Subject: Servo motor for wrist axes 4 and 5

We build robots that carry 6 to 16 kg, and need an AC servo motor with a pinion, a holding brake and a resolver for two of their wrist axes. With spares that makes 8,000 motors a year. We aim at a works cost of 150 euros each.

It should give 300 W: 0.95 N m continuously at 3,000 rpm, short peaks of 2.85 N m, and 6,000 rpm at the top. We expect 20,000 hours at rated load, in still air of up to 45 °C. With the supply off it must hold 1.4 N m, and the shaft may then turn by 1 degree at most.

It bolts to a flat gearbox face, 60 mm square, with a 34 mm opening and four M5 threads on a 49 mm square. The screws, with 9 mm washers, go in from the motor's side. The pinion has 11 teeth of module 0.7, 20 degrees, shift +0.4, is 10 mm wide and ends 29 mm from the face. We set the backlash by shifting the motor up to 0.5 mm in any direction. The gearbox holds oil, and the wrist turns every way up.

Behind the face there is room 66 mm square and 175 mm long. On one side the cable outlets may reach 55 mm from the axis. The mass must stay under 2 kg, and the protection must be IP54.

The cabinet supplies 230 V three-phase, 24 V less 10% for the brake, and 7 V at 10 kHz for the resolver. It also has an isolated thermistor input. Our harness takes two eight-way plugs, of 4.2 and 3 mm pitch. A mechanic must be able to change either lead without opening the motor, and a pull of 100 N on a lead must not reach its contacts.

## Design

**What the wrist asks of 60 mm**

The pinion's pitch diameter is 11 × 0.7 = 7.7 mm. At 2.85 N m the tooth force is 2 × 2.85 / 0.0077 / cos 20° = 790 N, and at rated torque 263 N. It acts 24 mm outside the mounting face, so the front bearing and the shaft's nose are the hard places.

The next question is torque from a small bore. I take a stator 54 mm outside with a 30 mm bore, and a rotor of 29 mm, which leaves an air gap of 0.5 mm. With 38.5 mm of iron the rated shear in the gap is 0.95 / (2π × 0.01475² × 0.0385) = 18 kPa. An induction motor without a fan gives perhaps 7 kPa at this size. It would need about 99 mm of iron, and the motor would grow from 155 to some 216 mm, against 175 allowed. So the rotor carries permanent magnets: ten, on a laminated core, under a glass band.

Twelve tooth coils suit ten poles and keep the winding heads short, since their insulators' barrels stand only 3.5 mm out of the stack. A needle winds them through slot mouths of 2.1 mm, 1.6 mm between the liners. With 57 turns a coil I estimate 2.1 A at rated torque, and about 190 V between lines at 6,000 rpm.

**Brake between the bearings, resolver behind**

The brake can stand behind the rear bearing or between the two. Between them, the bearings' middles are 106 mm apart and the pinion's middle lies 39.5 mm beyond the front one. The rated front load is 263 × (106 + 39.5) / 106 = 361 N. A 6003 of 6.0 kN then lasts (6000 / 361)³ million turns, or about 25,000 hours at 3,000 rpm. With the brake outside, the span drops to about 81 mm and the life to 20,000 hours, with nothing in hand. The brake goes inside.

The front bearing locates the rotor. A spring steel plate holds its outer ring, and a collar and a circlip its inner ring. The rear bearing, a 6000, slides in its seat against a wave washer, because the aluminium body grows more than the shaft. I expect its seat to reach 100 °C, so both bearings get FKM seals and high-temperature grease.

**A pinion thinner than its shaft**

The root circle is 6.51 mm. A separate pinion on a 4 mm bore would leave 1.25 mm of wall, and the shaft inside it would see 16 × 2.85 / (π × 0.004³) = 227 MPa of shear before any bending. I cut the teeth on the shaft itself.

The hob leaves by one turned hollow, 6.7 mm at its thinnest. The highest bending stress lies a little behind that, where the diameter is 6.98 mm: 790 N × 7.25 mm / 33.4 mm³ = 172 MPa. The steel is 16MnCr5, with pinion and seal track carburised round a tough core. The shaft's bending tilts the teeth, so the flanks are honed with 0.018 mm of taper and 0.004 mm of crown.

**A face that can slide and still hold oil**

A spigot would centre the motor and so forbid the backlash setting. The face is therefore flat. Its 7.5 mm holes give an M5 screw 1.25 mm each way, and the body's corners are fluted to 5.5 mm radius round them, so a 9 mm washer shifted by 0.5 mm still clears. The face O-ring lies in a groove that starts at 38.4 mm. At full shift 1.7 mm of land remains between groove and gearbox opening. The 2.65 mm cord in a 2 mm groove is squeezed by 25%.

On the shaft a 16 × 28 × 7 lip seal in FKM has its open side to the oil. Its lip runs at π × 0.016 × 100 = 5 m/s at top speed.

**Holding with the supply off**

Six springs of 25 N push a steel armature against a phenolic disc, and the disc against an end plate. With friction of 0.35 and mean radii of 16.3 and 15.2 mm on the two faces, that holds 150 × 0.35 × 0.0315 = 1.65 N m. The disc slides on a 30-tooth spline. Spline backlash gives 0.45 degrees, and the armature's notches on their spacers 0.25.

The coil must pull against the springs when hot and at 21.6 V. I estimate 210 N at a gap of 0.2 mm. So the gap is 0.15 mm, and its three lengths are held tightly: spacers and disc to 0.02 mm and armature to 0.01 mm, which keeps it between 0.1 and 0.2 mm.

**Body and processes at 8,000 a year**

The cost aim decides the body. Flange, rear shield and rear cover are die-cast in A380 and turned only at seats and joints. A die of, say, 30,000 euros over three years adds 1.25 euros a piece, less than milling these pockets from solid. The castings need draft, even walls and stock on the machined faces.

The housing is sawn from a 6063 extrusion. Its four tie-screw holes come with the section; drilled, they would be 95 mm deep at 3.6 mm, or 26 diameters. The housing is shrunk onto the stator with 0.09 mm of interference, and a 2 mm pin keys the stack.

Laminations, bearing plate, armature and end plate are stamped. Hub, brake body, spacers and rings are turned from bar. Insulators, ring cover and outlet blocks are moulded in PA6-GF30 V0, the grommets are moulded rubber and the gaskets die-cut. Bearings, seals, magnets, resolver, coil wire, plugs and standard screws are bought.

**Leads that come off from outside**

Leads soldered on inside would save four sockets, but changing one would mean opening the motor. I put keyed sockets behind windows in the side: stator, thermistors and brake under one block, the resolver under another. A passive ring board joins the coils and carries the stator socket. The thermistors' own leads meet none of its copper, which keeps their circuit isolated.

Each sheath is crimped in a clamp with a square neck, and a fork in the block holds that neck against pull and twist. The earth core has a lug and screw of its own on a bare pad of the housing, and the most slack.

**Closing it, and opening it again**

The wound stator drops into the hot housing. The rotor, with its front bearing, goes into the flange and is held by the plate; the housing follows over it. Shield, rear bearing and brake come last as one unit. The disc's boss is 9.5 mm long, so the spline engages before the bearing reaches its journal. The inner ring is pressed home while a sleeve backs the shaft on the shoulder outside the flange, so the front bearing carries none of that force.

Four tie screws close the body. The resolver is turned to zero within 5 degrees each way, and cover, leads and shaft seal follow. For service leads, cover, resolver and tie screws come off first, and a puller then draws the rear end off.

**Against the brief**

- 0.95 N m at 3,000 rpm, 2.85 N m peak, 6,000 rpm: to be tested. I expect the peak torque only up to 5,000 rpm. Whether it stays cool enough in still air of 45 °C isn't shown: the losses, and the heat that the gearbox face takes, have to be worked out.
- 20,000 hours: the front bearing reaches about 25,000 by calculation; grease, shaft seal and tooth flanks are to be tested.
- Holding 1.4 N m: 1.65 N m calculated, and still 1.4 if friction falls to 0.30; to be tested.
- Play when braked: 0.7 degrees at nominal sizes; what tolerances and wear of the spline add is to be tested.
- Gearbox face, pinion and 0.5 mm shift: met, with holes on 49 mm that give 1.25 mm of play, and 10 mm of teeth ending 29 mm from the face.
- Oil tightness and IP54: to be tested.
- Room: met for body and outlet blocks, missed for both leads. The body is 155 mm long of 175 and reaches 30.2 mm of 33 from the axis over its label; the outlet blocks reach 47 mm of 55. The resolver's lead leaves sideways and has 12 mm to turn in, which is too little: at 5.6 mm thick it would bend to a radius of 12 − 2.8 = 9.2 mm, or 1.6 diameters, and cable makers usually ask for four or more. Four take 4 × 5.6 + 2.8 = 25.2 mm, about 13 more than there is, and the 34 mm block can shift by only 2 mm on the 38 mm between the body's flutes. So a new arrangement of socket, clamp and grommet has to be worked out. Before rear cover and feedback block are released, the outlet must be redrawn to allow such a bend, unless the buyer lets the lead run straight on through the side of the room; any bend that remains is to be tested. The model doesn't have this change yet: it still shows the sideways outlet with 12 mm to turn in. The power lead is drawn out to 53 mm beside the axis, where 33 mm are free, and its first bend of about 21 mm is only 3 diameters. Its route must be redrawn too, or a way out agreed with the buyer.
- Mass: 1.8 kg estimated, to be weighed.
- Supplies and harness plugs: matched, with eight ways at 4.2 and 3 mm and about 190 V of the 230 V; the brake's release at 21.6 V is to be tested.
- Leads changed from outside: met, as plugs and earth lug lie under blocks screwed on from outside. Pull of 100 N: to be tested.
- 150 euros: not costed. Castings, extrusion and stampings serve it; bought parts, winding and assembly must be priced before release.

Some weak spots stay open. The hot coil beats the springs only up to a gap of about 0.24 mm, so a brake built at 0.2 mm has 0.04 mm left for wear. It is for holding, not for regular stops. The buyer must be asked how many emergency stops to expect, and their wear worked out; beyond 0.04 mm the coil must be stronger. The shrink fit keeps about 0.04 mm at 100 °C at nominal sizes, but at the tolerance limits it can let go, and then the pin still stops the stack from turning, but only the shoulder, on one side, stops it from sliding. So the laminations' band of 0.04 mm must come under 0.09 − 0.05 for heat − 0.015 for the bore = 0.025 mm, or the stack needs a stop at its front. The pinion depends on a honing step that has to be proven. The washers have a narrow land round the 7.5 mm holes, so I would limit the M5 screws to 3 kN: 3000 / 19.4 mm² = 155 MPa on the casting. Friction alone then keeps the set backlash: at 0.1 on oily faces, four screws at that limit resist 4 × 3000 × 0.1 = 1200 N, against 790 N at peak torque. Whether enough is left after uneven tightening, and at full shift, where the land narrows to (9 − 7.5) / 2 − 0.5 = 0.25 mm on one side, is to be tested.

design.py (build123d, millimetres) builds the pieces and their assembly, and ends with product, the parts list, where each made piece names the folder of its shop programs. Its other words: bodies: what moves as one, the first standing still; joins: how the copies of a body hold; joints: a tree, each at 0 in the pose drawn; after: joints that move first; flexible: thin and springy; stops: copies that meet at the end of a range; springs: their two ends; cables: drawn only; order: each copy with the way it comes from, and how far; show: about six seconds of the product at work; part_of: the larger machine; in_place: wound, tied or threaded where it sits; yearly: how many are made in a year; spec: the ratings, loads, sizes and flows of such a product; drives: what moves each axis; tools: tool points with their payload; tolerances: datums, sizes and fits that matter, by piece. Part 1 of 3:

FILE: design.py
"""Wrist-axis AC servo motor with pinion, holding brake and resolver."""

from collections import namedtuple
from math import acos, cos, degrees, hypot, pi, radians, sin, sqrt, tan

from build123d import *


# Body, from the rear
COVER_L, SHIELD_L, HOUSING_L, FLANGE_L = 26, 12, 95, 22
SHIELD_Z = COVER_L
HOUSING_Z = SHIELD_Z + SHIELD_L
FLANGE_Z = HOUSING_Z + HOUSING_L
FACE_Z = FLANGE_Z + FLANGE_L
SIDE, FLUTE_R, EDGE_R = 60, 5.5, 1.2
TIE_X, TIE_Y, TIE_L, TIE_THREAD, TIE_SEAT, NOTCH_R = 26.5, 15.2, 110, 18, 3.5, 3
TIES = [(i * TIE_X, j * TIE_Y) for i in (1, -1) for j in (1, -1)]
COVER_SCREWS = [(14.3, 27), *[(y, x) for x, y in TIES[1:]]]  # one stands out of the pattern, so that the cover fits one way only
DRAFT, CORE_DRAFT, STOCK, CAST_R, ROOT_R = 1.4, 3, 0.5, 1, 0.6  # die castings
WAIST_D, WAIST_W, WAIST_RIM = 57, 23, 2.5  # recesses that thin the castings between their bosses
LEAD_IN, BREAK = 0.5, 0.3

# Spigots and their O-rings, alike at all three joints
BORE, SPIGOT_D, SPIGOT_BORE, SPIGOT_L = 54, 53.95, 49, 4
JOINT_RING, JOINT_CORD, JOINT_GROOVE_D, JOINT_GROOVE_AT, JOINT_GROOVE_W = 52, 1.2, 52.1, 1, 1.6
JOINT_RING_AT = JOINT_GROOVE_AT + JOINT_GROOVE_W / 2

# Dowels clock flange and shield to the housing, and the brake to the shield
DOWEL_D, DOWEL_L, DOWEL_OUT, DOWEL_MOUTH = 2, 6, 2.5, 2.6
DOWEL_SEAT, DOWEL_HOLE = (1.98, 4.3), (2.15, 2.8)  # diameter and depth: reamed for the press, drilled for the piece that goes over it
DOWEL_AT, BRAKE_DOWEL_AT = (TIE_Y, TIE_X), (10.5, 18)

# Front flange
CORNER, EAR_T = 2.5, 7
MOUNT_PITCH, MOUNT_D, MOUNT_MOUTH = 49, 7.5, 8.2
GROOVE_IN, GROOVE_OUT, GROOVE_DEPTH, FACE_RING, FACE_CORD = 38.4, 45.6, 2, 38, 2.65
SEAL_TRACK, SEAL_D, SEAL_W, SEAL_SUNK = 16, 28, 7, 0.5
FRONT_BEARING, FRONT_SEAT, FRONT_SEAT_FLOOR = (17, 35, 10), 35.03, 11.5  # 6003
RING_PROUD = 0.2  # the outer ring stands out of its seat by more than the 0.12 that its width may fall short
WEB_D, RELIEF_D, RELIEF_L = 24, 30, 1.7
GLUE_GROOVE_D, GLUE_GROOVE_W, GLUE_NOTCH_D = 35.6, 2, 2.4
POCKET_R, POCKET_W, POCKET_ARC, POCKET_FLOOR = 21.9, 4.5, 65, 17.5
PLATE_D, PLATE_BORE, PLATE_FLATS, PLATE_T, PLATE_SCREW_R, PLATE_ROOM = 48.6, 35.6, 33, 0.76, 21, 49.6
PLATE_ANGLES = (45, 135, 225, 315)
FRONT_BOSS = FRONT_SEAT_FLOOR - FRONT_BEARING[2] + RING_PROUD
FRONT_BEARING_Z = FLANGE_Z + FRONT_BOSS - RING_PROUD
GLUE_GROOVE_AT = FRONT_SEAT_FLOOR - FRONT_BEARING[2] / 2

# Tapped holes: (thread, pitch, tapped depth, drilled depth)
TIE_TAP, PLATE_TAP, COVER_TAP, RESOLVER_TAP = (3, 0.5, 7.5, 9), (2.5, 0.45, 5.5, 7), (3, 0.5, 6, 7.5), (3, 0.5, 7, 8.5)
SPACER_TAP, BRAKE_TAP, TAIL_TAP = (2.5, 0.45, 4.5, 6), (2.5, 0.45, 5.5, 7), (4, 0.7, 10, 12.5)
CLEAR = {2.5: 2.9, 3: 3.4, 4: 4.5}
HEADS = {2.5: (4.5, 2), 3: (5.5, 2.5), 4: (7, 3)}  # ISO 4762: head, key

# Stator: 12 slots
SLOTS, SHEETS, SHEET_T = 12, 110, 0.35
STACK = SHEETS * SHEET_T
STACK_Z = 81
STATOR_D, STATOR_BORE, HOUSING_BORE, TIE_HOLE = 54.09, 30, 53, 3.6  # the shrink fit keeps 0.04 at 100 C
STATOR_BAND = 0.04  # plus or minus, on the laminations' outside
TOOTH_W, TOOTH_FROM, TOOTH_TO, SLOT_MOUTH, TIP_R, SLOT_R = 4, 16.2, 24, 2.1, 15.9, 0.3
HALF_SLOT = 180 / SLOTS
TOOTH_ANGLES = [HALF_SLOT * (2 * k + 1) for k in range(SLOTS)]
# a pin through the housing's wall keys the stack by a groove behind one tooth
STATOR_PIN_L, STATOR_PIN_Y, STATOR_PIN_Z, PIN_GROOVE_W = 5, 7, STACK_Z + STACK - 4, 2.1
PIN_GROOVE_X = SIDE / 2 - STATOR_PIN_L - 0.15
# from wire to iron the way is 2.75 over a liner's cuff, and 2.6 under the wedge and over its lip; 230 V asks 1.5 in air and 2.5 along a surface
LINER_T, CUFF, LIP_AT, BARREL_R = 0.25, 2.5, 15.15, 1
WEDGE_W, WEDGE_TO = 3, 24.45
BARREL_H = CUFF + BARREL_R
RIM_H, RIM_T, CHEEK_H, CHEEK_W, BARREL_WALL, INSULATOR_PLAY = 7, 1.2, 5.8, 5.8, 1.1, 0.02
PEG_ANGLES, PEG_R, PEG_D, PEG_L = (45, 165, 195, 315), 25.5, 1.56, 3  # uneven, so that the insulators fit one way only
PEG_SLOT_W, PEG_FLOAT = 1.5, 0.15  # radial slots grip the pegs by their flanks and centre the ring, whose radius may stray so far either way
COIL_FROM, COIL_TO, NEEDLE_LANE = TOOTH_FROM + LINER_T, TOOTH_TO - LINER_T, SLOT_MOUTH - 2 * LINER_T
COIL_WINDOW = TOOTH_W + 2 * (LINER_T + INSULATOR_PLAY)
# Two neighbouring teeth are wound with one wire, from the first one's pin to the second one's; as seen from the bore, 1 runs clockwise and -1 anticlockwise
COIL_SENSES, COIL_WIRE, LINK_AT = (-1, 1) * (SLOTS // 2), 0.5, 23.5
TERMINAL_X, TERMINAL_Y = 24.95, 2.8  # along the tooth, and beside it
TERMINAL_D, TERMINAL_L, TERMINAL_SUNK, TERMINAL_NECK_D, TERMINAL_NECK_L = 0.8, 7.5, 3, 0.6, 1
WRAPS, WIRE_SLOT_Y, WIRE_SLOT_W = 3, 1, 1
POST_ANGLES, POST_R, POST_W, POST_T, POST_H, TAB_W, TAB_PLAY = (0, 60, 120, 240, 300), 25.45, 5, 1, 1.8, 3, 0.1  # none at the sockets, so that the ring fits one way only
BOARD_D, BOARD_BORE, BOARD_T, BOARD_HOLE = 52.3, 24, 1.6, 1.1
GATE_FLAT = 0.3  # on the terminal insulator's rim: it leaves 0.85 of room inside the housing for the gate's vestige
BOARD_Z = STACK_Z - RIM_H - POST_H - BOARD_T
# a cover shuts the ring's joints off from the brake's dust, and a band round both parts them from the housing
RING_COVER_GAP, RING_COVER_T, RING_COVER_PLAY, RING_PEG_ANGLES, RING_PEG_R, RING_PEG_SEAT, RING_PEG_HOLE = 2.2, 1, 0.15, (0, 120, 240), 22.5, 3, 1.7
RING_BAND_T, RING_BAND_W = 0.2, 10
RING_BAND_Z = BOARD_Z - RING_COVER_GAP
RING_ROOM_D, RING_ROOM_Z = 53.4, RING_BAND_Z - RING_COVER_T - 1  # the housing is bored round band and cover, in line with the stator's seat
SENSOR_D, SENSOR_L, SENSOR_R, SENSOR_WIRE = 2.2, 4, 17.8, 0.6
SENSOR_TEETH = (4, 0, 8)  # a bead on a coil of each phase, W, U and V
SENSOR_NOTCH_X, SENSOR_NOTCH_W = -17, 3  # the chain's insulated leads pass the ring here, and meet none of its copper

# Rotor: 10 poles
POLES, CORE_FLATS, CORE_BORE, NIB_W, NIB_H = 10, 23.2, 18, 0.6, 0.5
MAGNET_W, MAGNET_D, BAND_D, RING_D, RING_T = 6.8, 28.6, 29, 28, 3
MAGNET_L = STACK - 2 * SHEET_T  # they lie against the front ring; a stack one sheet short and a magnet 0.1 long still leave 0.25 at the rear one

# Pinion and the shaft's nose
TEETH, MODULE, SHIFT, PRESSURE, TOOTH_AT, TOOTH_CHAMFER = 11, 0.7, 0.4, 20, 5, 0.7
TIP_D = MODULE * (TEETH + 2 + 2 * SHIFT)
ROOT_D = TIP_D - 4.5 * MODULE
NOSE_Z, TEETH_Z, STEP_Z, TRACK_Z = FACE_Z + 29, FACE_Z + 19, FACE_Z + 10.5, FACE_Z + 8.5
STEP_D, STEP_R, CENTRE_D = 13.5, 1.5, 3.7
# The blank keeps the tips' diameter behind the teeth. The hob leaves it by one hollow of its own radius, above the root circle, in place of eleven grooves
RUN_OUT_D, RUN_OUT_R, RUN_OUT_CORNER = 6.7, 11, 0.5
RUN_OUT_Z = TEETH_Z - RUN_OUT_CORNER
# The shaft's bending tilts the teeth by 0.01 across their face at rated torque, and by 0.03 at the peak, so after hardening
# each flank is honed, eased toward its inner end, and crowned, which keeps the face load factor under 1.8; drawn straight
FLANK_TAPER, FLANK_CROWN, FLANK_STOCK = 0.018, 0.004, 0.03
# Carburised to 60 HRC round a tough core, the flanks bear 1500 MPa for good and 2400 at a peak, and the roots 640 reversing;
# they carry 1240 at rated torque, and 2150 and 590 at the peak
CASE_DEPTH = 0.2

# Rear shield and bearing
REAR_BEARING, REAR_SEAT, REAR_SEAT_FLOOR, SHIELD_BORE = (10, 26, 8), 26.02, 2.5, 20
SHIELD_WEB, SHIELD_BOSS_D, RIB_W, SPOT_D, SPOT_Z = 3.5, 32, 6, 5.56, 8.8  # the counterbores are DIN 974's for M2.5
REAR_BEARING_Z = HOUSING_Z - 8.5
WAVE_D, WAVE_BORE, WAVE_T, WAVE_PRESS = 25.5, 21, 0.3, 0.2

# Brake
BRAKE_D, BRAKE_BORE, BRAKE_H, BRAKE_SCREW_R, AIR_GAP = 48.85, 14, 14, 22, 0.15
WELL_IN, WELL_OUT, WELL_DEPTH, LEAD_SLOT_W, LEAD_SLOT_DEPTH = 28, 39, 10, 6, 8
SPRINGS, SPRING_R, SPRING_D, SPRING_WIRE, SPRING_FREE, SPRING_POCKET, SPRING_DEPTH = 6, 10.5, 4.2, 0.7, 13.7, 4.5, 10
ARMATURE_T, DISC_T, END_PLATE_T, END_PLATE_BORE = 3.2, 3, 2.5, 27.3
DISC_D, DISC_BOSS_D, DISC_BOSS_H = 38, 26.5, 9.5  # the boss is so long that the spline meets before the rear bearing does
# involute spline of the pinion's module; its backlash is 0.45 degrees, and the armature's notches add 0.25
SPLINE_TEETH, SPLINE_PLAY, SPLINE_LEAD_IN, DISC_BORE = 30, 0.08, 1, 19.9
SPLINE_D = MODULE * (SPLINE_TEETH + 2)
SPACER_D, SPACER_BORE, GUIDE_W, GUIDE_R = 4.5, 2.7, 4.6, 21.5
SPACER_L = AIR_GAP + ARMATURE_T + DISC_T
FACED_BAND, GROUND_BAND = 0.02, 0.01  # plus or minus, on the three lengths that set the air gap
SPACER_ANGLES, BRAKE_ANGLES, BRAKE_MOUNT_R = (90, 210, 330), (0, 120, 240), 21.6  # the mounting screws' counterbores pass inside the resolver's pilot
HUB_BORE, HUB_L, KEY_W, KEY_L, KEY_SUNK, KEYWAY_TO = 12, 10, 4, 8, 2.5, 7.8
POLE_Z = HOUSING_Z + BRAKE_H
ARMATURE_Z = POLE_Z + AIR_GAP
DISC_Z = ARMATURE_Z + ARMATURE_T
END_PLATE_Z = DISC_Z + DISC_T
HUB_Z = DISC_Z + 0.6
SPRING_Z = POLE_Z - SPRING_DEPTH

# Resolver, size 15, and rear cover
RESOLVER_D, RESOLVER_L, RESOLVER_BORE, RESOLVER_ROTOR_D, RESOLVER_SHAFT = 36.8, 16, 20.6, 20, 8
RESOLVER_FLANGE_D, RESOLVER_FLANGE_T, RESOLVER_SCREW_R, RESOLVER_ANGLES = 48.96, 2, 21.3, (90, 270)
RESOLVER_Z = SHIELD_Z - RESOLVER_L
RESOLVER_HUB_D, TAIL_WASHER_T, ZERO_SWING = 13, 3, 5
COVER_PLATE, CUP_D, CUP_BORE, CUP_FLOOR, CUP_R, PAD_W = 7, 54.4, 49.8, 2, 2.5, 36
# The resolver's leads run round it as a pigtail to a socket in the cover's wall, so that it turns freely to zero; a fence keeps them off the shaft's tail
PIGTAIL_D, PIGTAIL_WIRE, PIGTAIL_R, PIGTAIL_Z, PIGTAIL_FROM, PIGTAIL_TO, PIGTAIL_BOSS = 3.4, 0.7, 21.3, RESOLVER_Z + 3, 125, -60, (6, 4, 4.8)
FENCE_R, FENCE_T, FENCE_Z, PANEL_T, PANEL_RIM = 9.8, 1.6, RESOLVER_Z - 1, 8.5, 2.5

# The shaft inside the motor
TAIL_Z, TAIL_D, COLLAR_D = RESOLVER_Z + 0.5, 7.98, 20.5
TAIL_FLAT, TAIL_FLAT_L, TAIL_FLAT_PLAY = 3.4, 6, 0.04  # the flat that clocks the resolver's rotor, within 1.1 degrees
REAR_JOURNAL, HUB_SEAT, CORE_LEAD, CORE_SEAT, FRONT_JOURNAL = 10.005, 11.97, CORE_BORE - 0.2, CORE_BORE + 0.03, 17.01
CLIP_GROOVE_D, CLIP_GROOVE_W, CLIP_T = 16.2, 1.1, 1
CLIP_Z = FRONT_BEARING_Z + FRONT_BEARING[2]
COLLAR_Z = STACK_Z + STACK + RING_T
# grooves as (diameter, from, width): the DIN 471 circlip's, and the grinding wheel's run-out at each bearing
CLIP_GROOVE, FRONT_RELIEF, REAR_RELIEF = (CLIP_GROOVE_D, CLIP_Z, CLIP_GROOVE_W), (16.6, FRONT_BEARING_Z, 0.9), (9.6, REAR_BEARING_Z + REAR_BEARING[2] - 0.9, 0.9)

# Keyed sockets for stator, thermistors, brake and resolver face outward on the -x side, so that the leads are plugged into the closed motor,
# and each plug's back and latch stand 4 or more out of it
STATOR_WAYS, SENSOR_WAYS, BRAKE_WAYS, RESOLVER_WAYS = (3, 1, 3), (2, 1, 1.5), (2, 1, 2), (4, 2, 1.5)  # columns, rows, pitch
FEEDBACK_Z = 12.5
# the middle of each mouth's edge that lies opposite the latch
STATOR_MOUTH, SENSOR_MOUTH, BRAKE_MOUTH = Vector(-25.1, -2.5, BOARD_Z), Vector(-25.1, 5.5, BOARD_Z), Vector(-25.6, 0, POLE_Z - 1.2)
RESOLVER_MOUTH = Location((-SIDE / 2, 5.6, FEEDBACK_Z), (90, 0, 0))
SHROUD, SOCKET_DEPTH, SOCKET_L, PLUG_PLAY, PLUG_L, LATCH_W, BARB, BARB_AT, WIRE_ENTRY = 0.7, 4.5, 7, 0.1, 9, 2.4, 0.6, 2.4, 1.5
STATOR_PINS = {"U": 6.5, "W": 10.1, "V": 6.5}  # column by column, how far behind the mouth its pin meets the ring: staggered, so that the pads lie 3.2 apart
PIN_W, STATOR_SOCKET_L = 0.64, 11
SENSOR_PEGS, SENSOR_PEG_D, SENSOR_PEG_HOLE = (2, 5.5), 1, 1.1
PANEL_EAR, PANEL_ARM = (1, 5, 14), (0.8, 3, 0.5)  # the resolver's socket: thickness, width and span of its ears; thickness, width and barb of its arms
POWER_CORE, SIGNAL_CORE = 1.3, 0.9

# Outlet blocks on the -x side: the power lead leaves its block on the housing toward the flange, the feedback lead its block on the cover toward -y
Block = namedtuple("Block", "length foot top screws_x screw_y")  # widths at foot and top; the screws stand in pairs
POWER_BLOCK = Block(48, 32, 21.5, (11, -17), 11)
FEEDBACK_BLOCK = Block(34, 24, 16, (1,), 7)
BLOCK_H, BLOCK_WALL, BLOCK_R, FOOT_R, MOULD_DRAFT = 15.8, 2, 1.5, 2.5, 1
BLOCK_FOOT, BLOCK_WELL_D, BLOCK_BOSS_D, BOSS_WEB_Y, BOSS_WEB_R = 3, 6.2, 9.4, 7.7, 0.8
ROOM_R, RIB_R = BLOCK_WALL / 2, BLOCK_WALL / 4  # inside corners: between the walls, and at the roots of bosses and fork
SHUT_OFF, SHUT_OFF_LAND = 5, 1.5  # the core stands out of the grommet's notch, and meets the cavity at this lean
POWER_Z, FEEDBACK_WAY = 65, (0, -1, 0)
STATOR_WINDOW, RESOLVER_WINDOW, WINDOW_R = ((2, 0), 11, 18), ((-9, 0), 8, 11), 2.4  # middle, from the block's; length, width
BRAKE_WINDOW_AT, BRAKE_WINDOW_D = -16.7, 9
EARTH_AT, EARTH_PAD_D, EARTH_PAD_DEPTH, LUG_T, LOCK_WASHER = (-8.5, 8), 8, 0.2, 0.8, (3.2, 6, 0.4)
GASKET_T, GASKET_SET, GASKET_WEB = 1.5, 1.2, 3
LIMITER_D, LIMITER_BORE, LIMITER_RIM, LIMITER_RIM_T, LIMITER_HOLE = 4, 2.9, 6, 1.2, 4.2  # sleeves that set the gasket's squeeze; their rims keep the screws' tips off the ring's band
LEAD_H, NOTCH_D, NOTCH_TAPER, GROMMET_PRESS, GROMMET_LIP, GROMMET_RIM, GROMMET_NOSE = 8.3, 9, 3, 0.2, 1.2, 11.4, 4
# each lead's crimp flange has a square neck, which a fork in its block holds against pull, push and twist
CLAMP_FLANGE, CLAMP_NECK, CLAMP_GROOVE, CLAMP_BARREL = (1, 11, 10), 8.2, 2.2, 3
FORK_AT, FORK_T, FORK_TIP, FORK_PLAY = 3.5, 1.8, 3.8, 0.1  # its middle from the wall's inner face, and its tip above the foot
POWER_D, FEEDBACK_D, SLEEVE_D, SLEEVE_L = 6.8, 5.6, 8.2, 26
LEAD_X = -SIDE / 2 - GASKET_SET - LEAD_H
LABEL, LABEL_T, LABEL_R, LABEL_Z = (44, 26), 0.2, 2, 100  # it also seals the stator pin's hole

BASE = (Align.CENTER, Align.CENTER, Align.MIN)
HANGING = (Align.CENTER, Align.CENTER, Align.MAX)


def polar(r, angle):
    return r * cos(radians(angle)), r * sin(radians(angle))


def turned_by(corners, angle):
    """Corners (x, y, radius), turned about the origin."""
    c, s = polar(1, angle)
    return [(x * c - y * s, x * s + y * c, *rest) for x, y, *rest in corners]


def outline(corners, plane=Plane.XY):
    """A sketch through corners (x, y) or (x, y, radius)."""
    with BuildSketch(plane) as sketch:
        Polygon(*[corner[:2] for corner in corners])
        for x, y, *radius in corners:
            if radius and radius[0]:
                fillet(sketch.vertices().sort_by_distance((x, y, 0))[0], radius[0])
    return sketch.sketch


def section(corners):
    """Half a section about z, through corners (r, z)."""
    return outline(corners, Plane.XZ)


def bush(bore, outside, length, inner=BREAK, outer=BREAK):
    """The section of a ring with chamfered edges."""
    a, b = bore / 2, outside / 2
    return [(a, inner), (a + inner, 0), (b - outer, 0), (b, outer), (b, length - outer), (b - outer, length), (a + inner, length), (a, length - inner)]


def body_corners():
    """The body's section: a square whose corners are fluted for the mounting screws and their key."""
    s, f = SIDE / 2, MOUNT_PITCH / 2 - FLUTE_R
    return [c for k in range(4) for c in turned_by([(s, f, EDGE_R), (f, f, FLUTE_R), (f, s, EDGE_R)], 90 * k)]


def spigot(z, way):
    """A spigot's outside with its O-ring groove, from its root at z to its tip."""
    r, a, b = SPIGOT_D / 2, JOINT_GROOVE_AT, JOINT_GROOVE_AT + JOINT_GROOVE_W
    steps = [(r, 0), (r, a), (JOINT_GROOVE_D / 2, a), (JOINT_GROOVE_D / 2, b), (r, b), (r, SPIGOT_L - LEAD_IN), (r - BREAK, SPIGOT_L)]
    return [(x, z + way * h) for x, h in steps]


def tapped(tap):
    """A blind tapped hole, down from z = 0: thread, tap drill and point."""
    d, pitch, threaded, drilled = tap
    core = (d - pitch) / 2
    with BuildPart() as hole:
        revolve(section([(0, 0), (d / 2, 0), (d / 2, -threaded), (core, -threaded), (core, -drilled), (0, -drilled - core * tan(radians(20)))]), Axis.Z)
    return hole.part


def dowel_hole(d, depth):
    """A dowel's hole with its lead-in, down from z = 0."""
    with BuildPart() as hole:
        revolve(section([(0, 0), (DOWEL_MOUTH / 2, 0), (d / 2, (d - DOWEL_MOUTH) / 2), (d / 2, -depth), (0, -depth - d / 2 * tan(radians(20)))]), Axis.Z)
    return hole.part


def lean(height, draft=CORE_DRAFT):
    return height * tan(radians(draft))


# Castings and housing

def waists(z, count):
    """The recesses in a casting's sides, at their closed end."""
    with BuildSketch(Plane.XY.offset(z)) as sketch:
        with PolarLocations(SIDE / 2, count, 90):
            Rectangle(SIDE / 4, WAIST_W)
        Circle(WAIST_D / 2, mode=Mode.SUBTRACT)
        fillet(sketch.vertices(), CAST_R)
    return sketch.sketch


def floor_edges(casting, z):
    return [edge for face in casting.faces().filter_by(Plane.XY).filter_by_position(Axis.Z, z - 0.01, z + 0.01) for edge in face.edges()]


def flange_casting():
    """The front flange as it leaves the die, parted at its face."""
    top, tip, boss = FLANGE_L + STOCK, -SPIGOT_L - STOCK, FRONT_BOSS - STOCK
    seat, floor = FRONT_SEAT / 2 - STOCK, FRONT_SEAT_FLOOR - STOCK
    web, seal, mouth = FLANGE_L - SEAL_SUNK - SEAL_W + STOCK, SEAL_D / 2 - STOCK, PLATE_ROOM / 2 - BREAK
    with BuildPart() as casting:
        with BuildSketch(Plane.XY.offset(top)) as ears:
            Rectangle(SIDE, SIDE)
            chamfer(ears.vertices(), CORNER)
        extrude(amount=-EAR_T - STOCK, taper=DRAFT)
        extrude(outline(body_corners(), Plane.XY.offset(top)), amount=-top - STOCK, taper=DRAFT)
        extrude(waists(FLANGE_L - WAIST_RIM, 4), amount=WAIST_RIM - top, taper=-DRAFT, mode=Mode.SUBTRACT)
        with Locations((0, 0, tip)):
            Cone(SPIGOT_D / 2 + 0.3, SPIGOT_D / 2 + 0.3 + lean(SPIGOT_L), SPIGOT_L, align=BASE)
        revolve(section([(0, tip), (mouth, tip), (mouth - lean(boss - tip), boss), (seat + 0.2, boss), (seat + 0.2 - lean(floor - boss), floor, CAST_R),
                         (RELIEF_D / 2 - STOCK, floor), (RELIEF_D / 2 - STOCK - lean(RELIEF_L), floor + RELIEF_L), (WEB_D / 2 - STOCK, floor + RELIEF_L),
                         (WEB_D / 2 - STOCK - lean(web - floor - RELIEF_L), web), (seal + 0.2 - lean(top - web), web, CAST_R), (seal + 0.2, top), (0, top)]), Axis.Z, mode=Mode.SUBTRACT)
        # four pockets core out the metal between the bearing boss and the wall
        with BuildSketch(Plane.XY.offset(boss)):
            for angle in PLATE_ANGLES:
                with BuildLine(mode=Mode.PRIVATE):
                    arc = CenterArc((0, 0), POCKET_R, angle + 45 - POCKET_ARC / 2, POCKET_ARC)
                SlotArc(arc, POCKET_W)
        extrude(amount=POCKET_FLOOR - boss, taper=CORE_DRAFT - 0.6, mode=Mode.SUBTRACT)
        fillet(floor_edges(casting, POCKET_FLOOR), CAST_R)
        a, b, z = GROOVE_IN / 2 + BREAK, GROOVE_OUT / 2 - BREAK, FLANGE_L - GROOVE_DEPTH + BREAK
        revolve(section([(a, top), (a + 0.25, z, 0.5), (b - 0.25, z, 0.5), (b, top)]), Axis.Z, mode=Mode.SUBTRACT)
        with Locations((0, 0, FLANGE_L - EAR_T)), GridLocations(MOUNT_PITCH, MOUNT_PITCH, 2, 2):
            Cone(MOUNT_D / 2 - 0.3, MOUNT_D / 2 - 0.3 - lean(EAR_T + STOCK), EAR_T + STOCK, align=BASE, mode=Mode.SUBTRACT)
    return casting.part


def flange_rear_bore():
    """Spigot bore, bearing seat, circlip room and web, from the rear."""
    s, r, floor = PLATE_ROOM / 2, FRONT_SEAT / 2, FRONT_SEAT_FLOOR
    return [(s + BREAK, -SPIGOT_L), (s, -SPIGOT_L + BREAK), (s, FRONT_BOSS), (r + LEAD_IN, FRONT_BOSS), (r, FRONT_BOSS + LEAD_IN), (r, floor),
            (RELIEF_D / 2, floor), (RELIEF_D / 2, floor + RELIEF_L), (WEB_D / 2, floor + RELIEF_L), (WEB_D / 2, FLANGE_L - SEAL_SUNK - SEAL_W)]


def flange_seal_bore():
    r = SEAL_D / 2
    return [(r + BREAK, FLANGE_L), (r, FLANGE_L - LEAD_IN), (r, FLANGE_L - SEAL_SUNK - SEAL_W), (WEB_D / 2, FLANGE_L - SEAL_SUNK - SEAL_W)]


def make_front_flange():
    with BuildPart() as flange:
        add(flange_casting())
        split(bisect_by=Plane.XY.offset(FLANGE_L), keep=Keep.BOTTOM)
        split(bisect_by=Plane.XY.offset(-SPIGOT_L), keep=Keep.TOP)
        revolve(section([(SIDE, 0), *spigot(0, -1), (SIDE, -SPIGOT_L)]), Axis.Z, mode=Mode.SUBTRACT)
        revolve(section([(0, -SPIGOT_L), *flange_rear_bore(), *flange_seal_bore()[2::-1], (0, FLANGE_L)]), Axis.Z, mode=Mode.SUBTRACT)
        chamfer(flange.faces().sort_by(Axis.Z)[-1].outer_wire().edges(), BREAK)
        # face groove for the O-ring
        a, b, z = GROOVE_IN / 2, GROOVE_OUT / 2, FLANGE_L
        revolve(section([(a, z), (a, z - GROOVE_DEPTH), (b, z - GROOVE_DEPTH), (b, z - BREAK), (b + BREAK, z)]), Axis.Z, mode=Mode.SUBTRACT)
        # mounting holes for M5, wide so that the motor can be shifted to set the backlash
        with Locations((0, 0, FLANGE_L)), GridLocations(MOUNT_PITCH, MOUNT_PITCH, 2, 2):
            CounterSinkHole(MOUNT_D / 2, MOUNT_MOUTH / 2, EAR_T + 1, 90)
        # ring groove and feed notch for the adhesive that keeps the outer ring from creeping
        with Locations((0, 0, GLUE_GROOVE_AT)):
            Cylinder(GLUE_GROOVE_D / 2, GLUE_GROOVE_W, mode=Mode.SUBTRACT)
        with Locations((FRONT_SEAT / 2 - 0.3, 0, GLUE_GROOVE_AT)):
            Cylinder(GLUE_NOTCH_D / 2, GLUE_GROOVE_AT, align=HANGING, mode=Mode.SUBTRACT)
        with Locations(*TIES):
            add(tapped(TIE_TAP), rotation=(180, 0, 0), mode=Mode.SUBTRACT)
        with Locations(*[(*polar(PLATE_SCREW_R, angle), FRONT_BOSS) for angle in PLATE_ANGLES]):
            add(tapped(PLATE_TAP), rotation=(180, 0, 0), mode=Mode.SUBTRACT)
        with Locations(DOWEL_AT):
            add(dowel_hole(*DOWEL_HOLE), rotation=(180, 0, 0), mode=Mode.SUBTRACT)
    return flange.part


def side_plane(z, way=(0, 0, 1)):
    """The -x side under an outlet block: x the way that its lead leaves, z outward."""
    return Plane((-SIDE / 2, 0, z), x_dir=way, z_dir=(-1, 0, 0))


def block_screws(block):
    return [(x, side * block.screw_y) for x in block.screws_x for side in (1, -1)]


def side_openings(plane, block, window):
    """A plug's window and the threads for the block that covers it."""
    at, length, width = window
    with BuildSketch(plane) as sketch:
        with Locations(at):
            RectangleRounded(length, width, WINDOW_R)
        with Locations(*block_screws(block)):
            Circle(2.5 / 2)
    return sketch.sketch


def stator_pin_plane():
    """The +x side at the stator's pin, in the housing's own heights."""
    return Plane((SIDE / 2, STATOR_PIN_Y, STATOR_PIN_Z - HOUSING_Z), z_dir=(1, 0, 0))


def housing_seat(z, way, depth):
    """A bore for a spigot, from its mouth at z inward."""
    r = BORE / 2
    return [(r + BREAK, z), (r, z + way * LEAD_IN), (r, z + way * depth)]


def housing_front_bore():
    """The seat of spigot and stator, its shoulder, and the room round the connection ring."""
    r, shoulder, floor = RING_ROOM_D / 2, STACK_Z - HOUSING_Z, RING_ROOM_Z - HOUSING_Z
    return [*housing_seat(HOUSING_L, -1, HOUSING_L - shoulder), (r, shoulder), (r, floor), (HOUSING_BORE / 2, floor)]


def housing_rear_bore():
    depth = SPIGOT_L + 0.5
    return [*housing_seat(0, 1, depth), (HOUSING_BORE / 2, depth)]


def make_housing():
    with BuildPart() as housing:
        with BuildSketch():
            add(outline(body_corners()))
            Circle(HOUSING_BORE / 2, mode=Mode.SUBTRACT)
            with Locations(*TIES):
                Circle(TIE_HOLE / 2, mode=Mode.SUBTRACT)
        extrude(amount=HOUSING_L)
        chamfer([edge for end in housing.faces().filter_by(Plane.XY) for edge in end.outer_wire().edges()], BREAK)
        # the stator's seat ends in a shoulder
        for z, bore in ((HOUSING_L, housing_front_bore()), (0, housing_rear_bore())):
            revolve(section([(HOUSING_BORE / 2, z), *bore]), Axis.Z, mode=Mode.SUBTRACT)
        extrude(side_openings(side_plane(POWER_Z - HOUSING_Z), POWER_BLOCK, STATOR_WINDOW), amount=-10, mode=Mode.SUBTRACT)
        with Locations(side_plane(POWER_Z - HOUSING_Z)):
            with Locations((BRAKE_WINDOW_AT, 0)):
                Cylinder(BRAKE_WINDOW_D / 2, 10, align=HANGING, mode=Mode.SUBTRACT)
            # the earth lug's pad is milled, and masked from the paint
            with Locations(EARTH_AT):
                Cylinder(EARTH_PAD_D / 2, EARTH_PAD_DEPTH, align=HANGING, mode=Mode.SUBTRACT)
                Cylinder(3 / 2, 10, align=HANGING, mode=Mode.SUBTRACT)
        with Locations((*DOWEL_AT, HOUSING_L), Location(DOWEL_AT, (180, 0, 0)), stator_pin_plane().location):
            add(dowel_hole(*DOWEL_SEAT), mode=Mode.SUBTRACT)
    return housing.part


def shield_casting():
    """The rear shield as it leaves the die, parted at its front joint face."""
    top, tip, nose = SHIELD_L + STOCK, -SPIGOT_L - STOCK, SHIELD_L + SPIGOT_L + STOCK
    outer, mouth, web = SPIGOT_D / 2 + 0.3, SPIGOT_BORE / 2 - 0.3, SHIELD_L - SHIELD_WEB
    seat, floor, boss = REAR_SEAT / 2 - 0.3, REAR_SEAT_FLOOR + STOCK, SHIELD_BOSS_D / 2
    with BuildPart() as casting:
        extrude(outline(body_corners(), Plane.XY.offset(top)), amount=-top - STOCK, taper=DRAFT)
        with BuildSketch(Plane.XY.offset(TIE_SEAT)):
            with GridLocations(2 * (TIE_X - NOTCH_R + 6), 2 * (TIE_Y - NOTCH_R + 6), 2, 2):
                RectangleRounded(12, 12, NOTCH_R)
        extrude(amount=-TIE_SEAT - STOCK, taper=-DRAFT, mode=Mode.SUBTRACT)
        extrude(waists(SHIELD_L - WAIST_RIM, 2), amount=WAIST_RIM - top, taper=-DRAFT, mode=Mode.SUBTRACT)
        with Locations((0, 0, tip)):
            Cone(outer, outer + lean(SPIGOT_L, DRAFT), SPIGOT_L, align=BASE)
        with Locations((0, 0, top)):
            Cone(outer + lean(SPIGOT_L), outer, SPIGOT_L, align=BASE)
        fillet([edge for edge in floor_edges(casting, top) if edge.is_closed], ROOT_R)
        revolve(section([(0, nose), (mouth, nose), (mouth - lean(SPIGOT_L), top, ROOT_R), (seat, top), (seat - lean(top - floor), floor, CAST_R), (SHIELD_BORE / 2 - STOCK, floor),
                         (SHIELD_BORE / 2 - STOCK - lean(floor + STOCK), -STOCK), (mouth - lean(SPIGOT_L), -STOCK), (mouth, tip), (0, tip)]), Axis.Z, mode=Mode.SUBTRACT)
        # two pockets leave the bearing boss, the web and a rib for each resolver screw
        with BuildSketch(Plane.XY.offset(-STOCK)) as pockets:
            Circle(mouth - lean(SPIGOT_L) - 0.1)
            Circle(boss, mode=Mode.SUBTRACT)
            Rectangle(SIDE, RIB_W, RESOLVER_ANGLES[0], mode=Mode.SUBTRACT)
            fillet(pockets.vertices(), 2)
        extrude(amount=web + STOCK, taper=CORE_DRAFT, mode=Mode.SUBTRACT)
        fillet(floor_edges(casting, web), CAST_R)
    return casting.part


def shield_front_bore():
    """The brake's pilot and seat, and the bearing's seat, from the front."""
    s, r, nose = SPIGOT_BORE / 2, REAR_SEAT / 2, SHIELD_L + SPIGOT_L
    return [(s + BREAK, nose), (s, nose - BREAK), (s, SHIELD_L), (r + LEAD_IN, SHIELD_L), (r, SHIELD_L - LEAD_IN), (r, REAR_SEAT_FLOOR), (SHIELD_BORE / 2, REAR_SEAT_FLOOR), (SHIELD_BORE / 2, 0)]


def shield_rear_bore():
    """The resolver's pilot and seat, from the rear."""
    s = SPIGOT_BORE / 2
    return [(s + BREAK, -SPIGOT_L), (s, -SPIGOT_L + BREAK), (s, 0), (SHIELD_BORE / 2, 0)]


def make_rear_shield():
    nose = SHIELD_L + SPIGOT_L
    with BuildPart() as shield:
        add(shield_casting())
        split(bisect_by=Plane.XY.offset(nose), keep=Keep.BOTTOM)
        split(bisect_by=Plane.XY.offset(-SPIGOT_L), keep=Keep.TOP)
        revolve(section([(SIDE, 0), *spigot(0, -1), (SIDE, -SPIGOT_L)]), Axis.Z, mode=Mode.SUBTRACT)
        revolve(section([(SIDE, SHIELD_L), *spigot(SHIELD_L, 1), (SIDE, nose)]), Axis.Z, mode=Mode.SUBTRACT)
        revolve(section([(0, nose), *shield_front_bore(), *shield_rear_bore()[2::-1], (0, -SPIGOT_L)]), Axis.Z, mode=Mode.SUBTRACT)
        with Locations(*TIES):
            Hole(CLEAR[3] / 2)
        with Locations(*[(*polar(BRAKE_MOUNT_R, angle), 0) for angle in BRAKE_ANGLES]):
            Hole(CLEAR[2.5] / 2)
            Cylinder(SPOT_D / 2, SPOT_Z, align=BASE, mode=Mode.SUBTRACT)
        with Locations(*COVER_SCREWS):
            add(tapped(COVER_TAP), rotation=(180, 0, 0), mode=Mode.SUBTRACT)
        with Locations(*[polar(RESOLVER_SCREW_R, angle) for angle in RESOLVER_ANGLES]):
            add(tapped(RESOLVER_TAP), rotation=(180, 0, 0), mode=Mode.SUBTRACT)
        for at, sizes in ((DOWEL_AT, DOWEL_HOLE), (BRAKE_DOWEL_AT, DOWEL_SEAT)):
            with Locations((*at, SHIELD_L)):
                add(dowel_hole(*sizes), mode=Mode.SUBTRACT)
    return shield.part


def cover_casting():
    """The rear cover as it leaves the die, parted at its mouth."""
    top, plate, step = COVER_L + STOCK, COVER_L - COVER_PLATE, COVER_L - SPIGOT_L
    pad, mouth = -SIDE / 2 - 0.3 - lean(top, DRAFT), BORE / 2 - 0.3
    with BuildPart() as casting:
        extrude(outline(body_corners(), Plane.XY.offset(top)), amount=plate - top, taper=DRAFT)
        revolve(section([(0, 0), (CUP_D / 2 - lean(plate, DRAFT), 0, CUP_R), (CUP_D / 2, plate, ROOT_R), (CUP_D / 2 + 1, plate), (0, top)]), Axis.Z)
        # pad for the feedback block
        extrude(outline([(pad, -PAD_W / 2, EDGE_R), (-18, -PAD_W / 2, EDGE_R), (-18, PAD_W / 2, EDGE_R), (pad, PAD_W / 2, EDGE_R)], Plane.XY.offset(top)), amount=-top, taper=DRAFT)
        revolve(section([(0, CUP_FLOOR), (CUP_BORE / 2 - lean(step - CUP_FLOOR, 2.2), CUP_FLOOR, 1.5), (CUP_BORE / 2, step), (mouth - lean(top - step), step), (mouth, top), (0, top)]), Axis.Z, mode=Mode.SUBTRACT)
        # the fence round the shaft's tail
        a, b, foot = FENCE_R - FENCE_T / 2, FENCE_R + FENCE_T / 2, lean(FENCE_Z - CUP_FLOOR)
        revolve(section([(a - 2, 1), (a - 2, CUP_FLOOR), (a - foot, CUP_FLOOR, CAST_R), (a, FENCE_Z, ROOT_R), (b, FENCE_Z, ROOT_R), (b + foot, CUP_FLOOR, CAST_R), (b + 2, CUP_FLOOR), (b + 2, 1)]), Axis.Z)
        # a flat behind the window, on which the socket's ears bear
        (along, _), length, _ = RESOLVER_WINDOW
        x, y = PANEL_T - SIDE / 2 + lean(FEEDBACK_Z - PANEL_EAR[2] / 2 - 1), -along
        extrude(outline([(x, y - length / 2 - PANEL_RIM, CAST_R), (x, y + length), (x - 7, y + length), (x - 7, y - length / 2 - PANEL_RIM)], Plane.XY.offset(1)), amount=step - 2, taper=CORE_DRAFT)
        fillet(casting.edges(Select.NEW).filter_by(lambda edge: edge.center().Y < y - length / 2), ROOT_R)
    return casting.part


def cover_bore():
    r, floor = BORE / 2, COVER_L - SPIGOT_L - 0.5
    return [(r + BREAK, COVER_L), (r, COVER_L - LEAD_IN), (r, floor), (CUP_BORE / 2 - 0.5, floor)]


def make_rear_cover():
    with BuildPart() as cover:
        add(cover_casting())
        split(bisect_by=Plane.XY.offset(COVER_L), keep=Keep.BOTTOM)
        split(bisect_by=side_plane(0), keep=Keep.BOTTOM)
        revolve(section([(CUP_BORE / 2 - 0.5, COVER_L), *cover_bore()]), Axis.Z, mode=Mode.SUBTRACT)
        with Locations(*[(x, y, COVER_L) for x, y in COVER_SCREWS]):
            Hole(CLEAR[3] / 2, COVER_PLATE)
        extrude(side_openings(side_plane(FEEDBACK_Z, FEEDBACK_WAY), FEEDBACK_BLOCK, RESOLVER_WINDOW), amount=-12, mode=Mode.SUBTRACT)
    return cover.part


def make_tie_screw():
    return make_cap_screw(3, TIE_L)


def plate_opening():
    """It clears the bearing at the screws, and leaves a tongue between each two."""
    with BuildSketch() as opening:
        Circle(PLATE_BORE / 2)
        Rectangle(PLATE_FLATS, PLATE_FLATS, mode=Mode.INTERSECT)
    return opening.sketch


def make_bearing_plate():
    """The screws seat it flat on the flange. Its tongues, drawn RING_PROUD into the outer ring, spring back by that much and press it with 560 N
    at 790 MPa, and the narrowest ring with 220 N."""
    with BuildPart() as plate:
        with BuildSketch():
            Circle(PLATE_D / 2)
            add(plate_opening(), mode=Mode.SUBTRACT)
            with Locations(*[polar(PLATE_SCREW_R, angle) for angle in PLATE_ANGLES]):
                Circle(CLEAR[2.5] / 2, mode=Mode.SUBTRACT)
        extrude(amount=PLATE_T)
    return plate.part


# Stator

def slot_corners(inset=0.0):
    """A slot's wall beside the tooth that lies along x, from its mouth to its middle; inset gives the wall of what lines it."""
    mouth = turned_by([(STATOR_BORE / 2 - 1, inset - SLOT_MOUTH / 2), (TIP_R + inset, inset - SLOT_MOUTH / 2)], HALF_SLOT)
    return [*mouth, (TOOTH_FROM + inset, TOOTH_W / 2 + inset), (TOOTH_TO - inset, TOOTH_W / 2 + inset), (TOOTH_TO - inset, (TOOTH_TO - inset) * tan(radians(HALF_SLOT)))]


def slot(inset=0.0):
    """A whole slot, about x."""
    half = turned_by(slot_corners(inset), -HALF_SLOT)
    return half + [(x, -y) for x, y in half[-2::-1]]


def punched_slot():
    return [(x, y, SLOT_R) for x, y in slot()]


def stator_groove():
    x, a, b = SIDE / 2 - 2, STATOR_PIN_Y - PIN_GROOVE_W / 2, STATOR_PIN_Y + PIN_GROOVE_W / 2
    return [(PIN_GROOVE_X, a, SLOT_R), (x, a), (x, b), (PIN_GROOVE_X, b, SLOT_R)]


def make_stator_lamination():
    with BuildPart() as sheet:
        with BuildSketch():
            Circle(STATOR_D / 2)
            Circle(STATOR_BORE / 2, mode=Mode.SUBTRACT)
            shape = outline(punched_slot())
            with PolarLocations(0, SLOTS):
                add(shape, mode=Mode.SUBTRACT)
            add(outline(stator_groove()), mode=Mode.SUBTRACT)
            for angle in PEG_ANGLES:
                with Locations(polar(PEG_R, angle)):
                    SlotCenterToCenter(2 * PEG_FLOAT, PEG_SLOT_W, angle, mode=Mode.SUBTRACT)
        extrude(amount=SHEET_T)
    return sheet.part


def make_slot_liner():
    """A U that follows the slot's wall into its mouth, and leaves the needle's lane open; its cuffs stand out of the stack at both ends."""
    with BuildPart() as liner:
        with BuildSketch():
            add(outline(punched_slot()))
            add(outline(slot(LINER_T)), mode=Mode.SUBTRACT)
            split(bisect_by=Plane.YZ.offset(LIP_AT))
        extrude(amount=STACK + 2 * CUFF)
    return liner.part


def make_slot_wedge():
    """Paper folded to a T, and pushed in from the front after winding: its head shuts the slot, and its doubled stem parts the two coils."""
    (x, y), (far_x, far_y) = slot(LINER_T)[1:3]
    edge = x + (far_x - x) * (WEDGE_W / 2 + y) / (y - far_y)
    half = [(x, y), (edge, -WEDGE_W / 2), (edge + LINER_T, -WEDGE_W / 2), (x + LINER_T, y), (x + LINER_T, -LINER_T), (WEDGE_TO, -LINER_T)]
    with BuildPart() as wedge:
        extrude(outline(half + [(u, -v) for u, v in half[::-1]]), amount=STACK + 2 * CUFF)
    return wedge.part


def tooth_cap():
    """What covers the end of the tooth that lies along x: a barrel for the wire, cored from its back, and a cheek of the tip's outline."""
    half, edge, back = TOOTH_W / 2 - INSULATOR_PLAY, CHEEK_W / 2, TOOTH_FROM - INSULATOR_PLAY
    tip_x, tip_y = slot_corners()[1]
    wing = back + (tip_x - TOOTH_FROM) * (edge - half) / (tip_y - TOOTH_W / 2)
    with BuildPart() as cap:
        with BuildSketch():
            add(outline([(0, -edge), (wing, -edge), (back, -half), (back, half), (wing, edge), (0, edge)]))
            Circle(STATOR_BORE / 2, mode=Mode.SUBTRACT)
        extrude(amount=CHEEK_H, taper=MOULD_DRAFT / 2)
        extrude(outline([(-half, 0), (half, 0), (half, BARREL_H, BARREL_R), (-half, BARREL_H, BARREL_R)], Plane.YZ.offset(TIP_R)), amount=TOOTH_TO + RIM_T / 2 - TIP_R)
        with BuildSketch(), Locations(((TOOTH_FROM + TOOTH_TO) / 2, 0)):
            SlotOverall(TOOTH_TO - TOOTH_FROM, 2 * (half - BARREL_WALL))
        extrude(amount=BARREL_H - BARREL_WALL, taper=MOULD_DRAFT, mode=Mode.SUBTRACT)
    return cap.part


def insulator_ring(outside):
    """One ring caps all twelve teeth, and four pegs plug it into the stack before winding."""
    with BuildPart() as ring:
        with BuildSketch():
            add(outside)
            RegularPolygon(TOOTH_TO + INSULATOR_PLAY, SLOTS, major_radius=False, mode=Mode.SUBTRACT)
        extrude(amount=RIM_H, taper=MOULD_DRAFT / 2)
        cap = tooth_cap()
        with PolarLocations(0, SLOTS, HALF_SLOT):
            add(cap)
        peg = revolve(section([(0, -PEG_L), (PEG_D / 2 - BREAK, -PEG_L), (PEG_D / 2, LEAD_IN - PEG_L), (PEG_D / 2, 0), (PEG_D / 2 - lean(CUFF), CUFF), (0, CUFF)]), Axis.Z, mode=Mode.PRIVATE)
        with Locations(*[polar(PEG_R, angle) for angle in PEG_ANGLES]):
            add(peg)
    return ring.part


def make_tooth_insulator():
    with BuildSketch() as outside:
        RegularPolygon(TOOTH_TO + INSULATOR_PLAY + RIM_T, SLOTS, major_radius=False)
    return insulator_ring(outside.sketch)


def beside_teeth(x, y):
    """A place at each tooth, on the side away from the other tooth of its pair."""
    return [Rot(0, 0, angle) * Pos(x, -sense * y) for angle, sense in zip(TOOTH_ANGLES, COIL_SENSES)]


def terminals():
    return [(at.position.X, at.position.Y) for at in beside_teeth(TERMINAL_X, TERMINAL_Y)]


def ring_post():
    """The connection ring rests on its shoulder; its tab finds the ring's notch 1.1 before the pins reach their holes, and ends under the ring's cover."""
    with BuildPart() as post:
        with BuildSketch():
            RectangleRounded(POST_T, POST_W, BREAK)
        extrude(amount=POST_H, taper=MOULD_DRAFT / 2)
        with BuildSketch(Plane.XY.offset(POST_H)):
            SlotOverall(TAB_W, POST_T - TAB_PLAY, rotation=90)
        extrude(amount=BOARD_T + RING_COVER_GAP, taper=MOULD_DRAFT / 2)
        chamfer(post.faces().sort_by(Axis.Z)[-1].edges(), BREAK)
    return post.part


def make_terminal_insulator():
    """The rear ring. Behind each tooth a terminal pin is moulded into its rim, and a slot leads the wire from there down to the barrel."""
    with BuildSketch() as outside:
        Circle(BOARD_D / 2)
        split(bisect_by=Plane.YZ.offset(GATE_FLAT - BOARD_D / 2))
    with BuildPart() as ring:
        add(insulator_ring(outside.sketch))
        with BuildSketch(Plane.XY.offset(BARREL_H + BREAK)), Locations(*beside_teeth(TERMINAL_X, WIRE_SLOT_Y)):
            Rectangle(3 * RIM_T, WIRE_SLOT_W)
        extrude(amount=RIM_H, taper=-MOULD_DRAFT, mode=Mode.SUBTRACT)
        add(terminal_inserts(), mode=Mode.SUBTRACT)
        post = ring_post()
        with Locations(*[Location((*polar(POST_R, angle), RIM_H), (0, 0, angle)) for angle in POST_ANGLES]):
            add(post)
    return ring.part

def make_terminal_pin():
    """A neck anchors its foot in the insulator, and its point finds the connection ring's hole."""
    r, neck, a, b = TERMINAL_D / 2, TERMINAL_NECK_D / 2, (TERMINAL_SUNK - TERMINAL_NECK_L) / 2, (TERMINAL_SUNK + TERMINAL_NECK_L) / 2
    with BuildPart() as pin:
        revolve(section([(0, 0), (r, 0), (r, a), (neck, a), (neck, b), (r, b), (r, TERMINAL_L - BREAK), (r - BREAK, TERMINAL_L), (0, TERMINAL_L)]), Axis.Z)
    return pin.part


def terminal_inserts():
    """The twelve pins as they stand in the insulator's mould."""
    pin = make_terminal_pin()
    return Compound([Pos(x, y, RIM_H - TERMINAL_SUNK) * pin for x, y in terminals()])


def coil_build(x):
    """How thick a coil is wound at x along its tooth."""
    return x * tan(radians(HALF_SLOT)) - (NEEDLE_LANE + COIL_WINDOW) / 2


def make_coil(sense):
    """57 turns round the tooth that lies along x, with half the needle's lane beside them. At the rear one end is wrapped on its pin, and the other runs on to the next tooth."""
    long = STACK + 2 * BARREL_H
    low, rim, slot_y, pin_y = -long / 2 - BREAK - COIL_WIRE, -STACK / 2 - RIM_H, -sense * WIRE_SLOT_Y, -sense * TERMINAL_Y
    top = rim - WRAPS * COIL_WIRE / 2
    with BuildPart() as coil:
        for x in (COIL_FROM + INSULATOR_PLAY, COIL_TO - INSULATOR_PLAY):
            with BuildSketch(Plane.YZ.offset(x)):
                RectangleRounded(COIL_WINDOW + 2 * coil_build(x), long + 2 * coil_build(x), BARREL_R + coil_build(x))
        loft(ruled=True)
        with BuildSketch(Plane.YZ):
            RectangleRounded(COIL_WINDOW, long, BARREL_R)
        extrude(amount=TOOTH_TO, mode=Mode.SUBTRACT)
        with Locations((TERMINAL_X, pin_y, rim)):
            Cylinder(TERMINAL_D / 2 + COIL_WIRE, WRAPS * COIL_WIRE, align=HANGING)
            Cylinder(TERMINAL_D / 2, WRAPS * COIL_WIRE, align=HANGING, mode=Mode.SUBTRACT)
        with BuildLine() as tail:
            FilletPolyline((COIL_TO - COIL_WIRE, slot_y, low), (TERMINAL_X, slot_y, low), (TERMINAL_X, slot_y, top), (TERMINAL_X, pin_y + sense * (TERMINAL_D + COIL_WIRE) / 2, top), radius=COIL_WIRE)
        with BuildSketch(Plane(tail.line @ 0, z_dir=tail.line % 0)):
            Circle(COIL_WIRE / 2)
        sweep(path=tail.line)
        with BuildSketch(Plane((*polar(LINK_AT, sense * HALF_SLOT), low), z_dir=(*polar(1, sense * (HALF_SLOT - 90)), 0))):
            Circle(COIL_WIRE / 2)
        extrude(amount=NEEDLE_LANE)
    return coil.part


def stator_pins():
    """Where the pins of the stator's socket pass through the board."""
    return {name: (STATOR_MOUTH.X + x, STATOR_MOUTH.Y + socket_way(STATOR_WAYS, column, 0)[0]) for column, (name, x) in enumerate(STATOR_PINS.items())}


def peg_holes():
    """The board's plain holes, as (place, diameter): for its cover, and for the thermistors' socket."""
    return [*[(polar(RING_PEG_R, angle), RING_PEG_HOLE) for angle in RING_PEG_ANGLES], *[((SENSOR_MOUTH.X + x, SENSOR_MOUTH.Y), SENSOR_PEG_HOLE) for x in SENSOR_PEGS]]


def make_connection_ring():
    with BuildPart() as board:
        with BuildSketch():
            Circle(BOARD_D / 2)
            Circle(BOARD_BORE / 2, mode=Mode.SUBTRACT)
            # notches for the insulator's tabs, and for the thermistors' leads
            for angle in POST_ANGLES:
                with Locations(polar(POST_R + POST_T / 2, angle)):
                    RectangleRounded(2 * (POST_T + TAB_PLAY), TAB_W + 2 * TAB_PLAY, LEAD_IN, angle, mode=Mode.SUBTRACT)
            with Locations((SENSOR_NOTCH_X, SENSOR_MOUTH.Y)):
                RectangleRounded(BOARD_BORE / 2, SENSOR_NOTCH_W, 1, align=(Align.MIN, Align.CENTER), mode=Mode.SUBTRACT)
            for at, d in (*[(at, BOARD_HOLE) for at in (*terminals(), *stator_pins().values())], *peg_holes()):
                with Locations(at):
                    Circle(d / 2, mode=Mode.SUBTRACT)
        extrude(amount=BOARD_T)
    return board.part


def sockets_outline():
    """What the ring's cover and band leave open round the two sockets."""
    low, middle = (STATOR_MOUTH.Y + way * (socket_size(STATOR_WAYS)[0] / 2 + RING_COVER_PLAY) for way in (-1, 1))
    high = SENSOR_MOUTH.Y + socket_size(SENSOR_WAYS)[0] / 2 + RING_COVER_PLAY
    long, short = STATOR_MOUTH.X + STATOR_SOCKET_L + RING_COVER_PLAY, SENSOR_MOUTH.X + SOCKET_L + RING_COVER_PLAY
    return outline([(-SIDE / 2, low), (long, low, BREAK), (long, middle, BREAK), (short, middle, BREAK), (short, high, BREAK), (-SIDE / 2, high)])


def make_ring_cover():
    """A plate behind the connection ring, with a lip round its bore; three pegs place it on the ring, and epoxy bonds their seats and the lip."""
    a, b, t, top = BOARD_BORE / 2, BOARD_D / 2 + RING_BAND_T, RING_COVER_T, RING_COVER_T + RING_COVER_GAP
    foot, seat, r = lean(RING_COVER_GAP, MOULD_DRAFT), RING_PEG_SEAT / 2, PEG_D / 2
    with BuildPart() as cover:
        revolve(section([(a - foot, 0), (b - LEAD_IN, 0), (b, LEAD_IN), (b, t), (a + t + foot, t, BREAK), (a + t, top), (a, top)]), Axis.Z)
        extrude(sockets_outline(), amount=top, mode=Mode.SUBTRACT)
        peg = revolve(section([(0, t), (seat + foot, t), (seat, top), (r, top), (r, top + BOARD_T), (r - BREAK, top + BOARD_T + LEAD_IN), (0, top + BOARD_T + LEAD_IN)]), Axis.Z, mode=Mode.PRIVATE)
        with Locations(*[polar(RING_PEG_R, angle) for angle in RING_PEG_ANGLES]):
            add(peg)
    return cover.part


def make_ring_band():
    with BuildPart() as band:
        add(make_tube(BOARD_D, BOARD_D + 2 * RING_BAND_T, RING_BAND_W))
        extrude(sockets_outline(), amount=RING_COVER_GAP, mode=Mode.SUBTRACT)
    return band.part


def make_thermistor():
    with BuildPart() as bead:
        Cylinder(SENSOR_D / 2, SENSOR_L)
        fillet(bead.edges().filter_by(GeomType.CIRCLE), 0.4)
    return bead.part


# Rotor

def shaft_profile():
    """The shaft's outside before grooves and the hob's run-out are cut, from the tail to the nose, as (r, z)."""
    steps = [(TAIL_D, REAR_BEARING_Z + 0.2, BREAK), (REAR_JOURNAL, REAR_BEARING_Z + REAR_BEARING[2], BREAK), (HUB_SEAT, HUB_Z + HUB_L, BREAK),
             (CORE_LEAD, STACK_Z - RING_T - 1, BREAK), (CORE_SEAT, COLLAR_Z, (CORE_SEAT - CORE_LEAD) / 2), (COLLAR_D, FRONT_BEARING_Z, BREAK)]
    points, z = [], TAIL_Z
    for d, end, lead in steps:
        points += [(d / 2 - lead, z), (d / 2, z + lead), (d / 2, end)]
        z = end
    points = [p for p, q in zip(points, [None] + points) if not q or hypot(p[0] - q[0], p[1] - q[1]) > 1e-6]
    journal, track, step, tip = FRONT_JOURNAL / 2, SEAL_TRACK / 2, STEP_D / 2, TIP_D / 2
    return points[:-1] + [(COLLAR_D / 2, z - BREAK), (COLLAR_D / 2 - BREAK, z), (journal, z), (journal, CLIP_Z + 2.1), (track, CLIP_Z + 3.1),
                          (track, TRACK_Z - 1), (track - LEAD_IN, TRACK_Z), (step, TRACK_Z), (step, STEP_Z - BREAK), (step - BREAK, STEP_Z),
                          (tip, STEP_Z), (tip, NOSE_Z - TOOTH_CHAMFER), (tip - TOOTH_CHAMFER, NOSE_Z)]


def tooth_gap(teeth, shift, root_d, tip_d, backlash=0.0):
    """The gap between two involute teeth, about x."""
    pitch, root, tip = MODULE * teeth / 2, root_d / 2, tip_d / 2 + 0.2
    base = pitch * cos(radians(PRESSURE))
    foot = max(base, root + 0.05)
    involute = lambda angle: tan(angle) - angle
    half = lambda r: pi / teeth - ((pi / 2 + 2 * shift * tan(radians(PRESSURE)) - backlash / MODULE) / teeth + involute(radians(PRESSURE)) - involute(acos(base / r)))
    flank = [polar(r, degrees(half(r))) for r in (foot + (tip - foot) * (k / 6) ** 1.5 for k in range(7))]
    with BuildSketch() as gap:
        with BuildLine():
            Spline(*flank)
            Spline(*[(x, -y) for x, y in flank])
            ThreePointArc(flank[-1], (tip, 0), (flank[-1][0], -flank[-1][1]))
            ThreePointArc(flank[0], (root, 0), (flank[0][0], -flank[0][1]))
        make_face()
    return gap.sketch
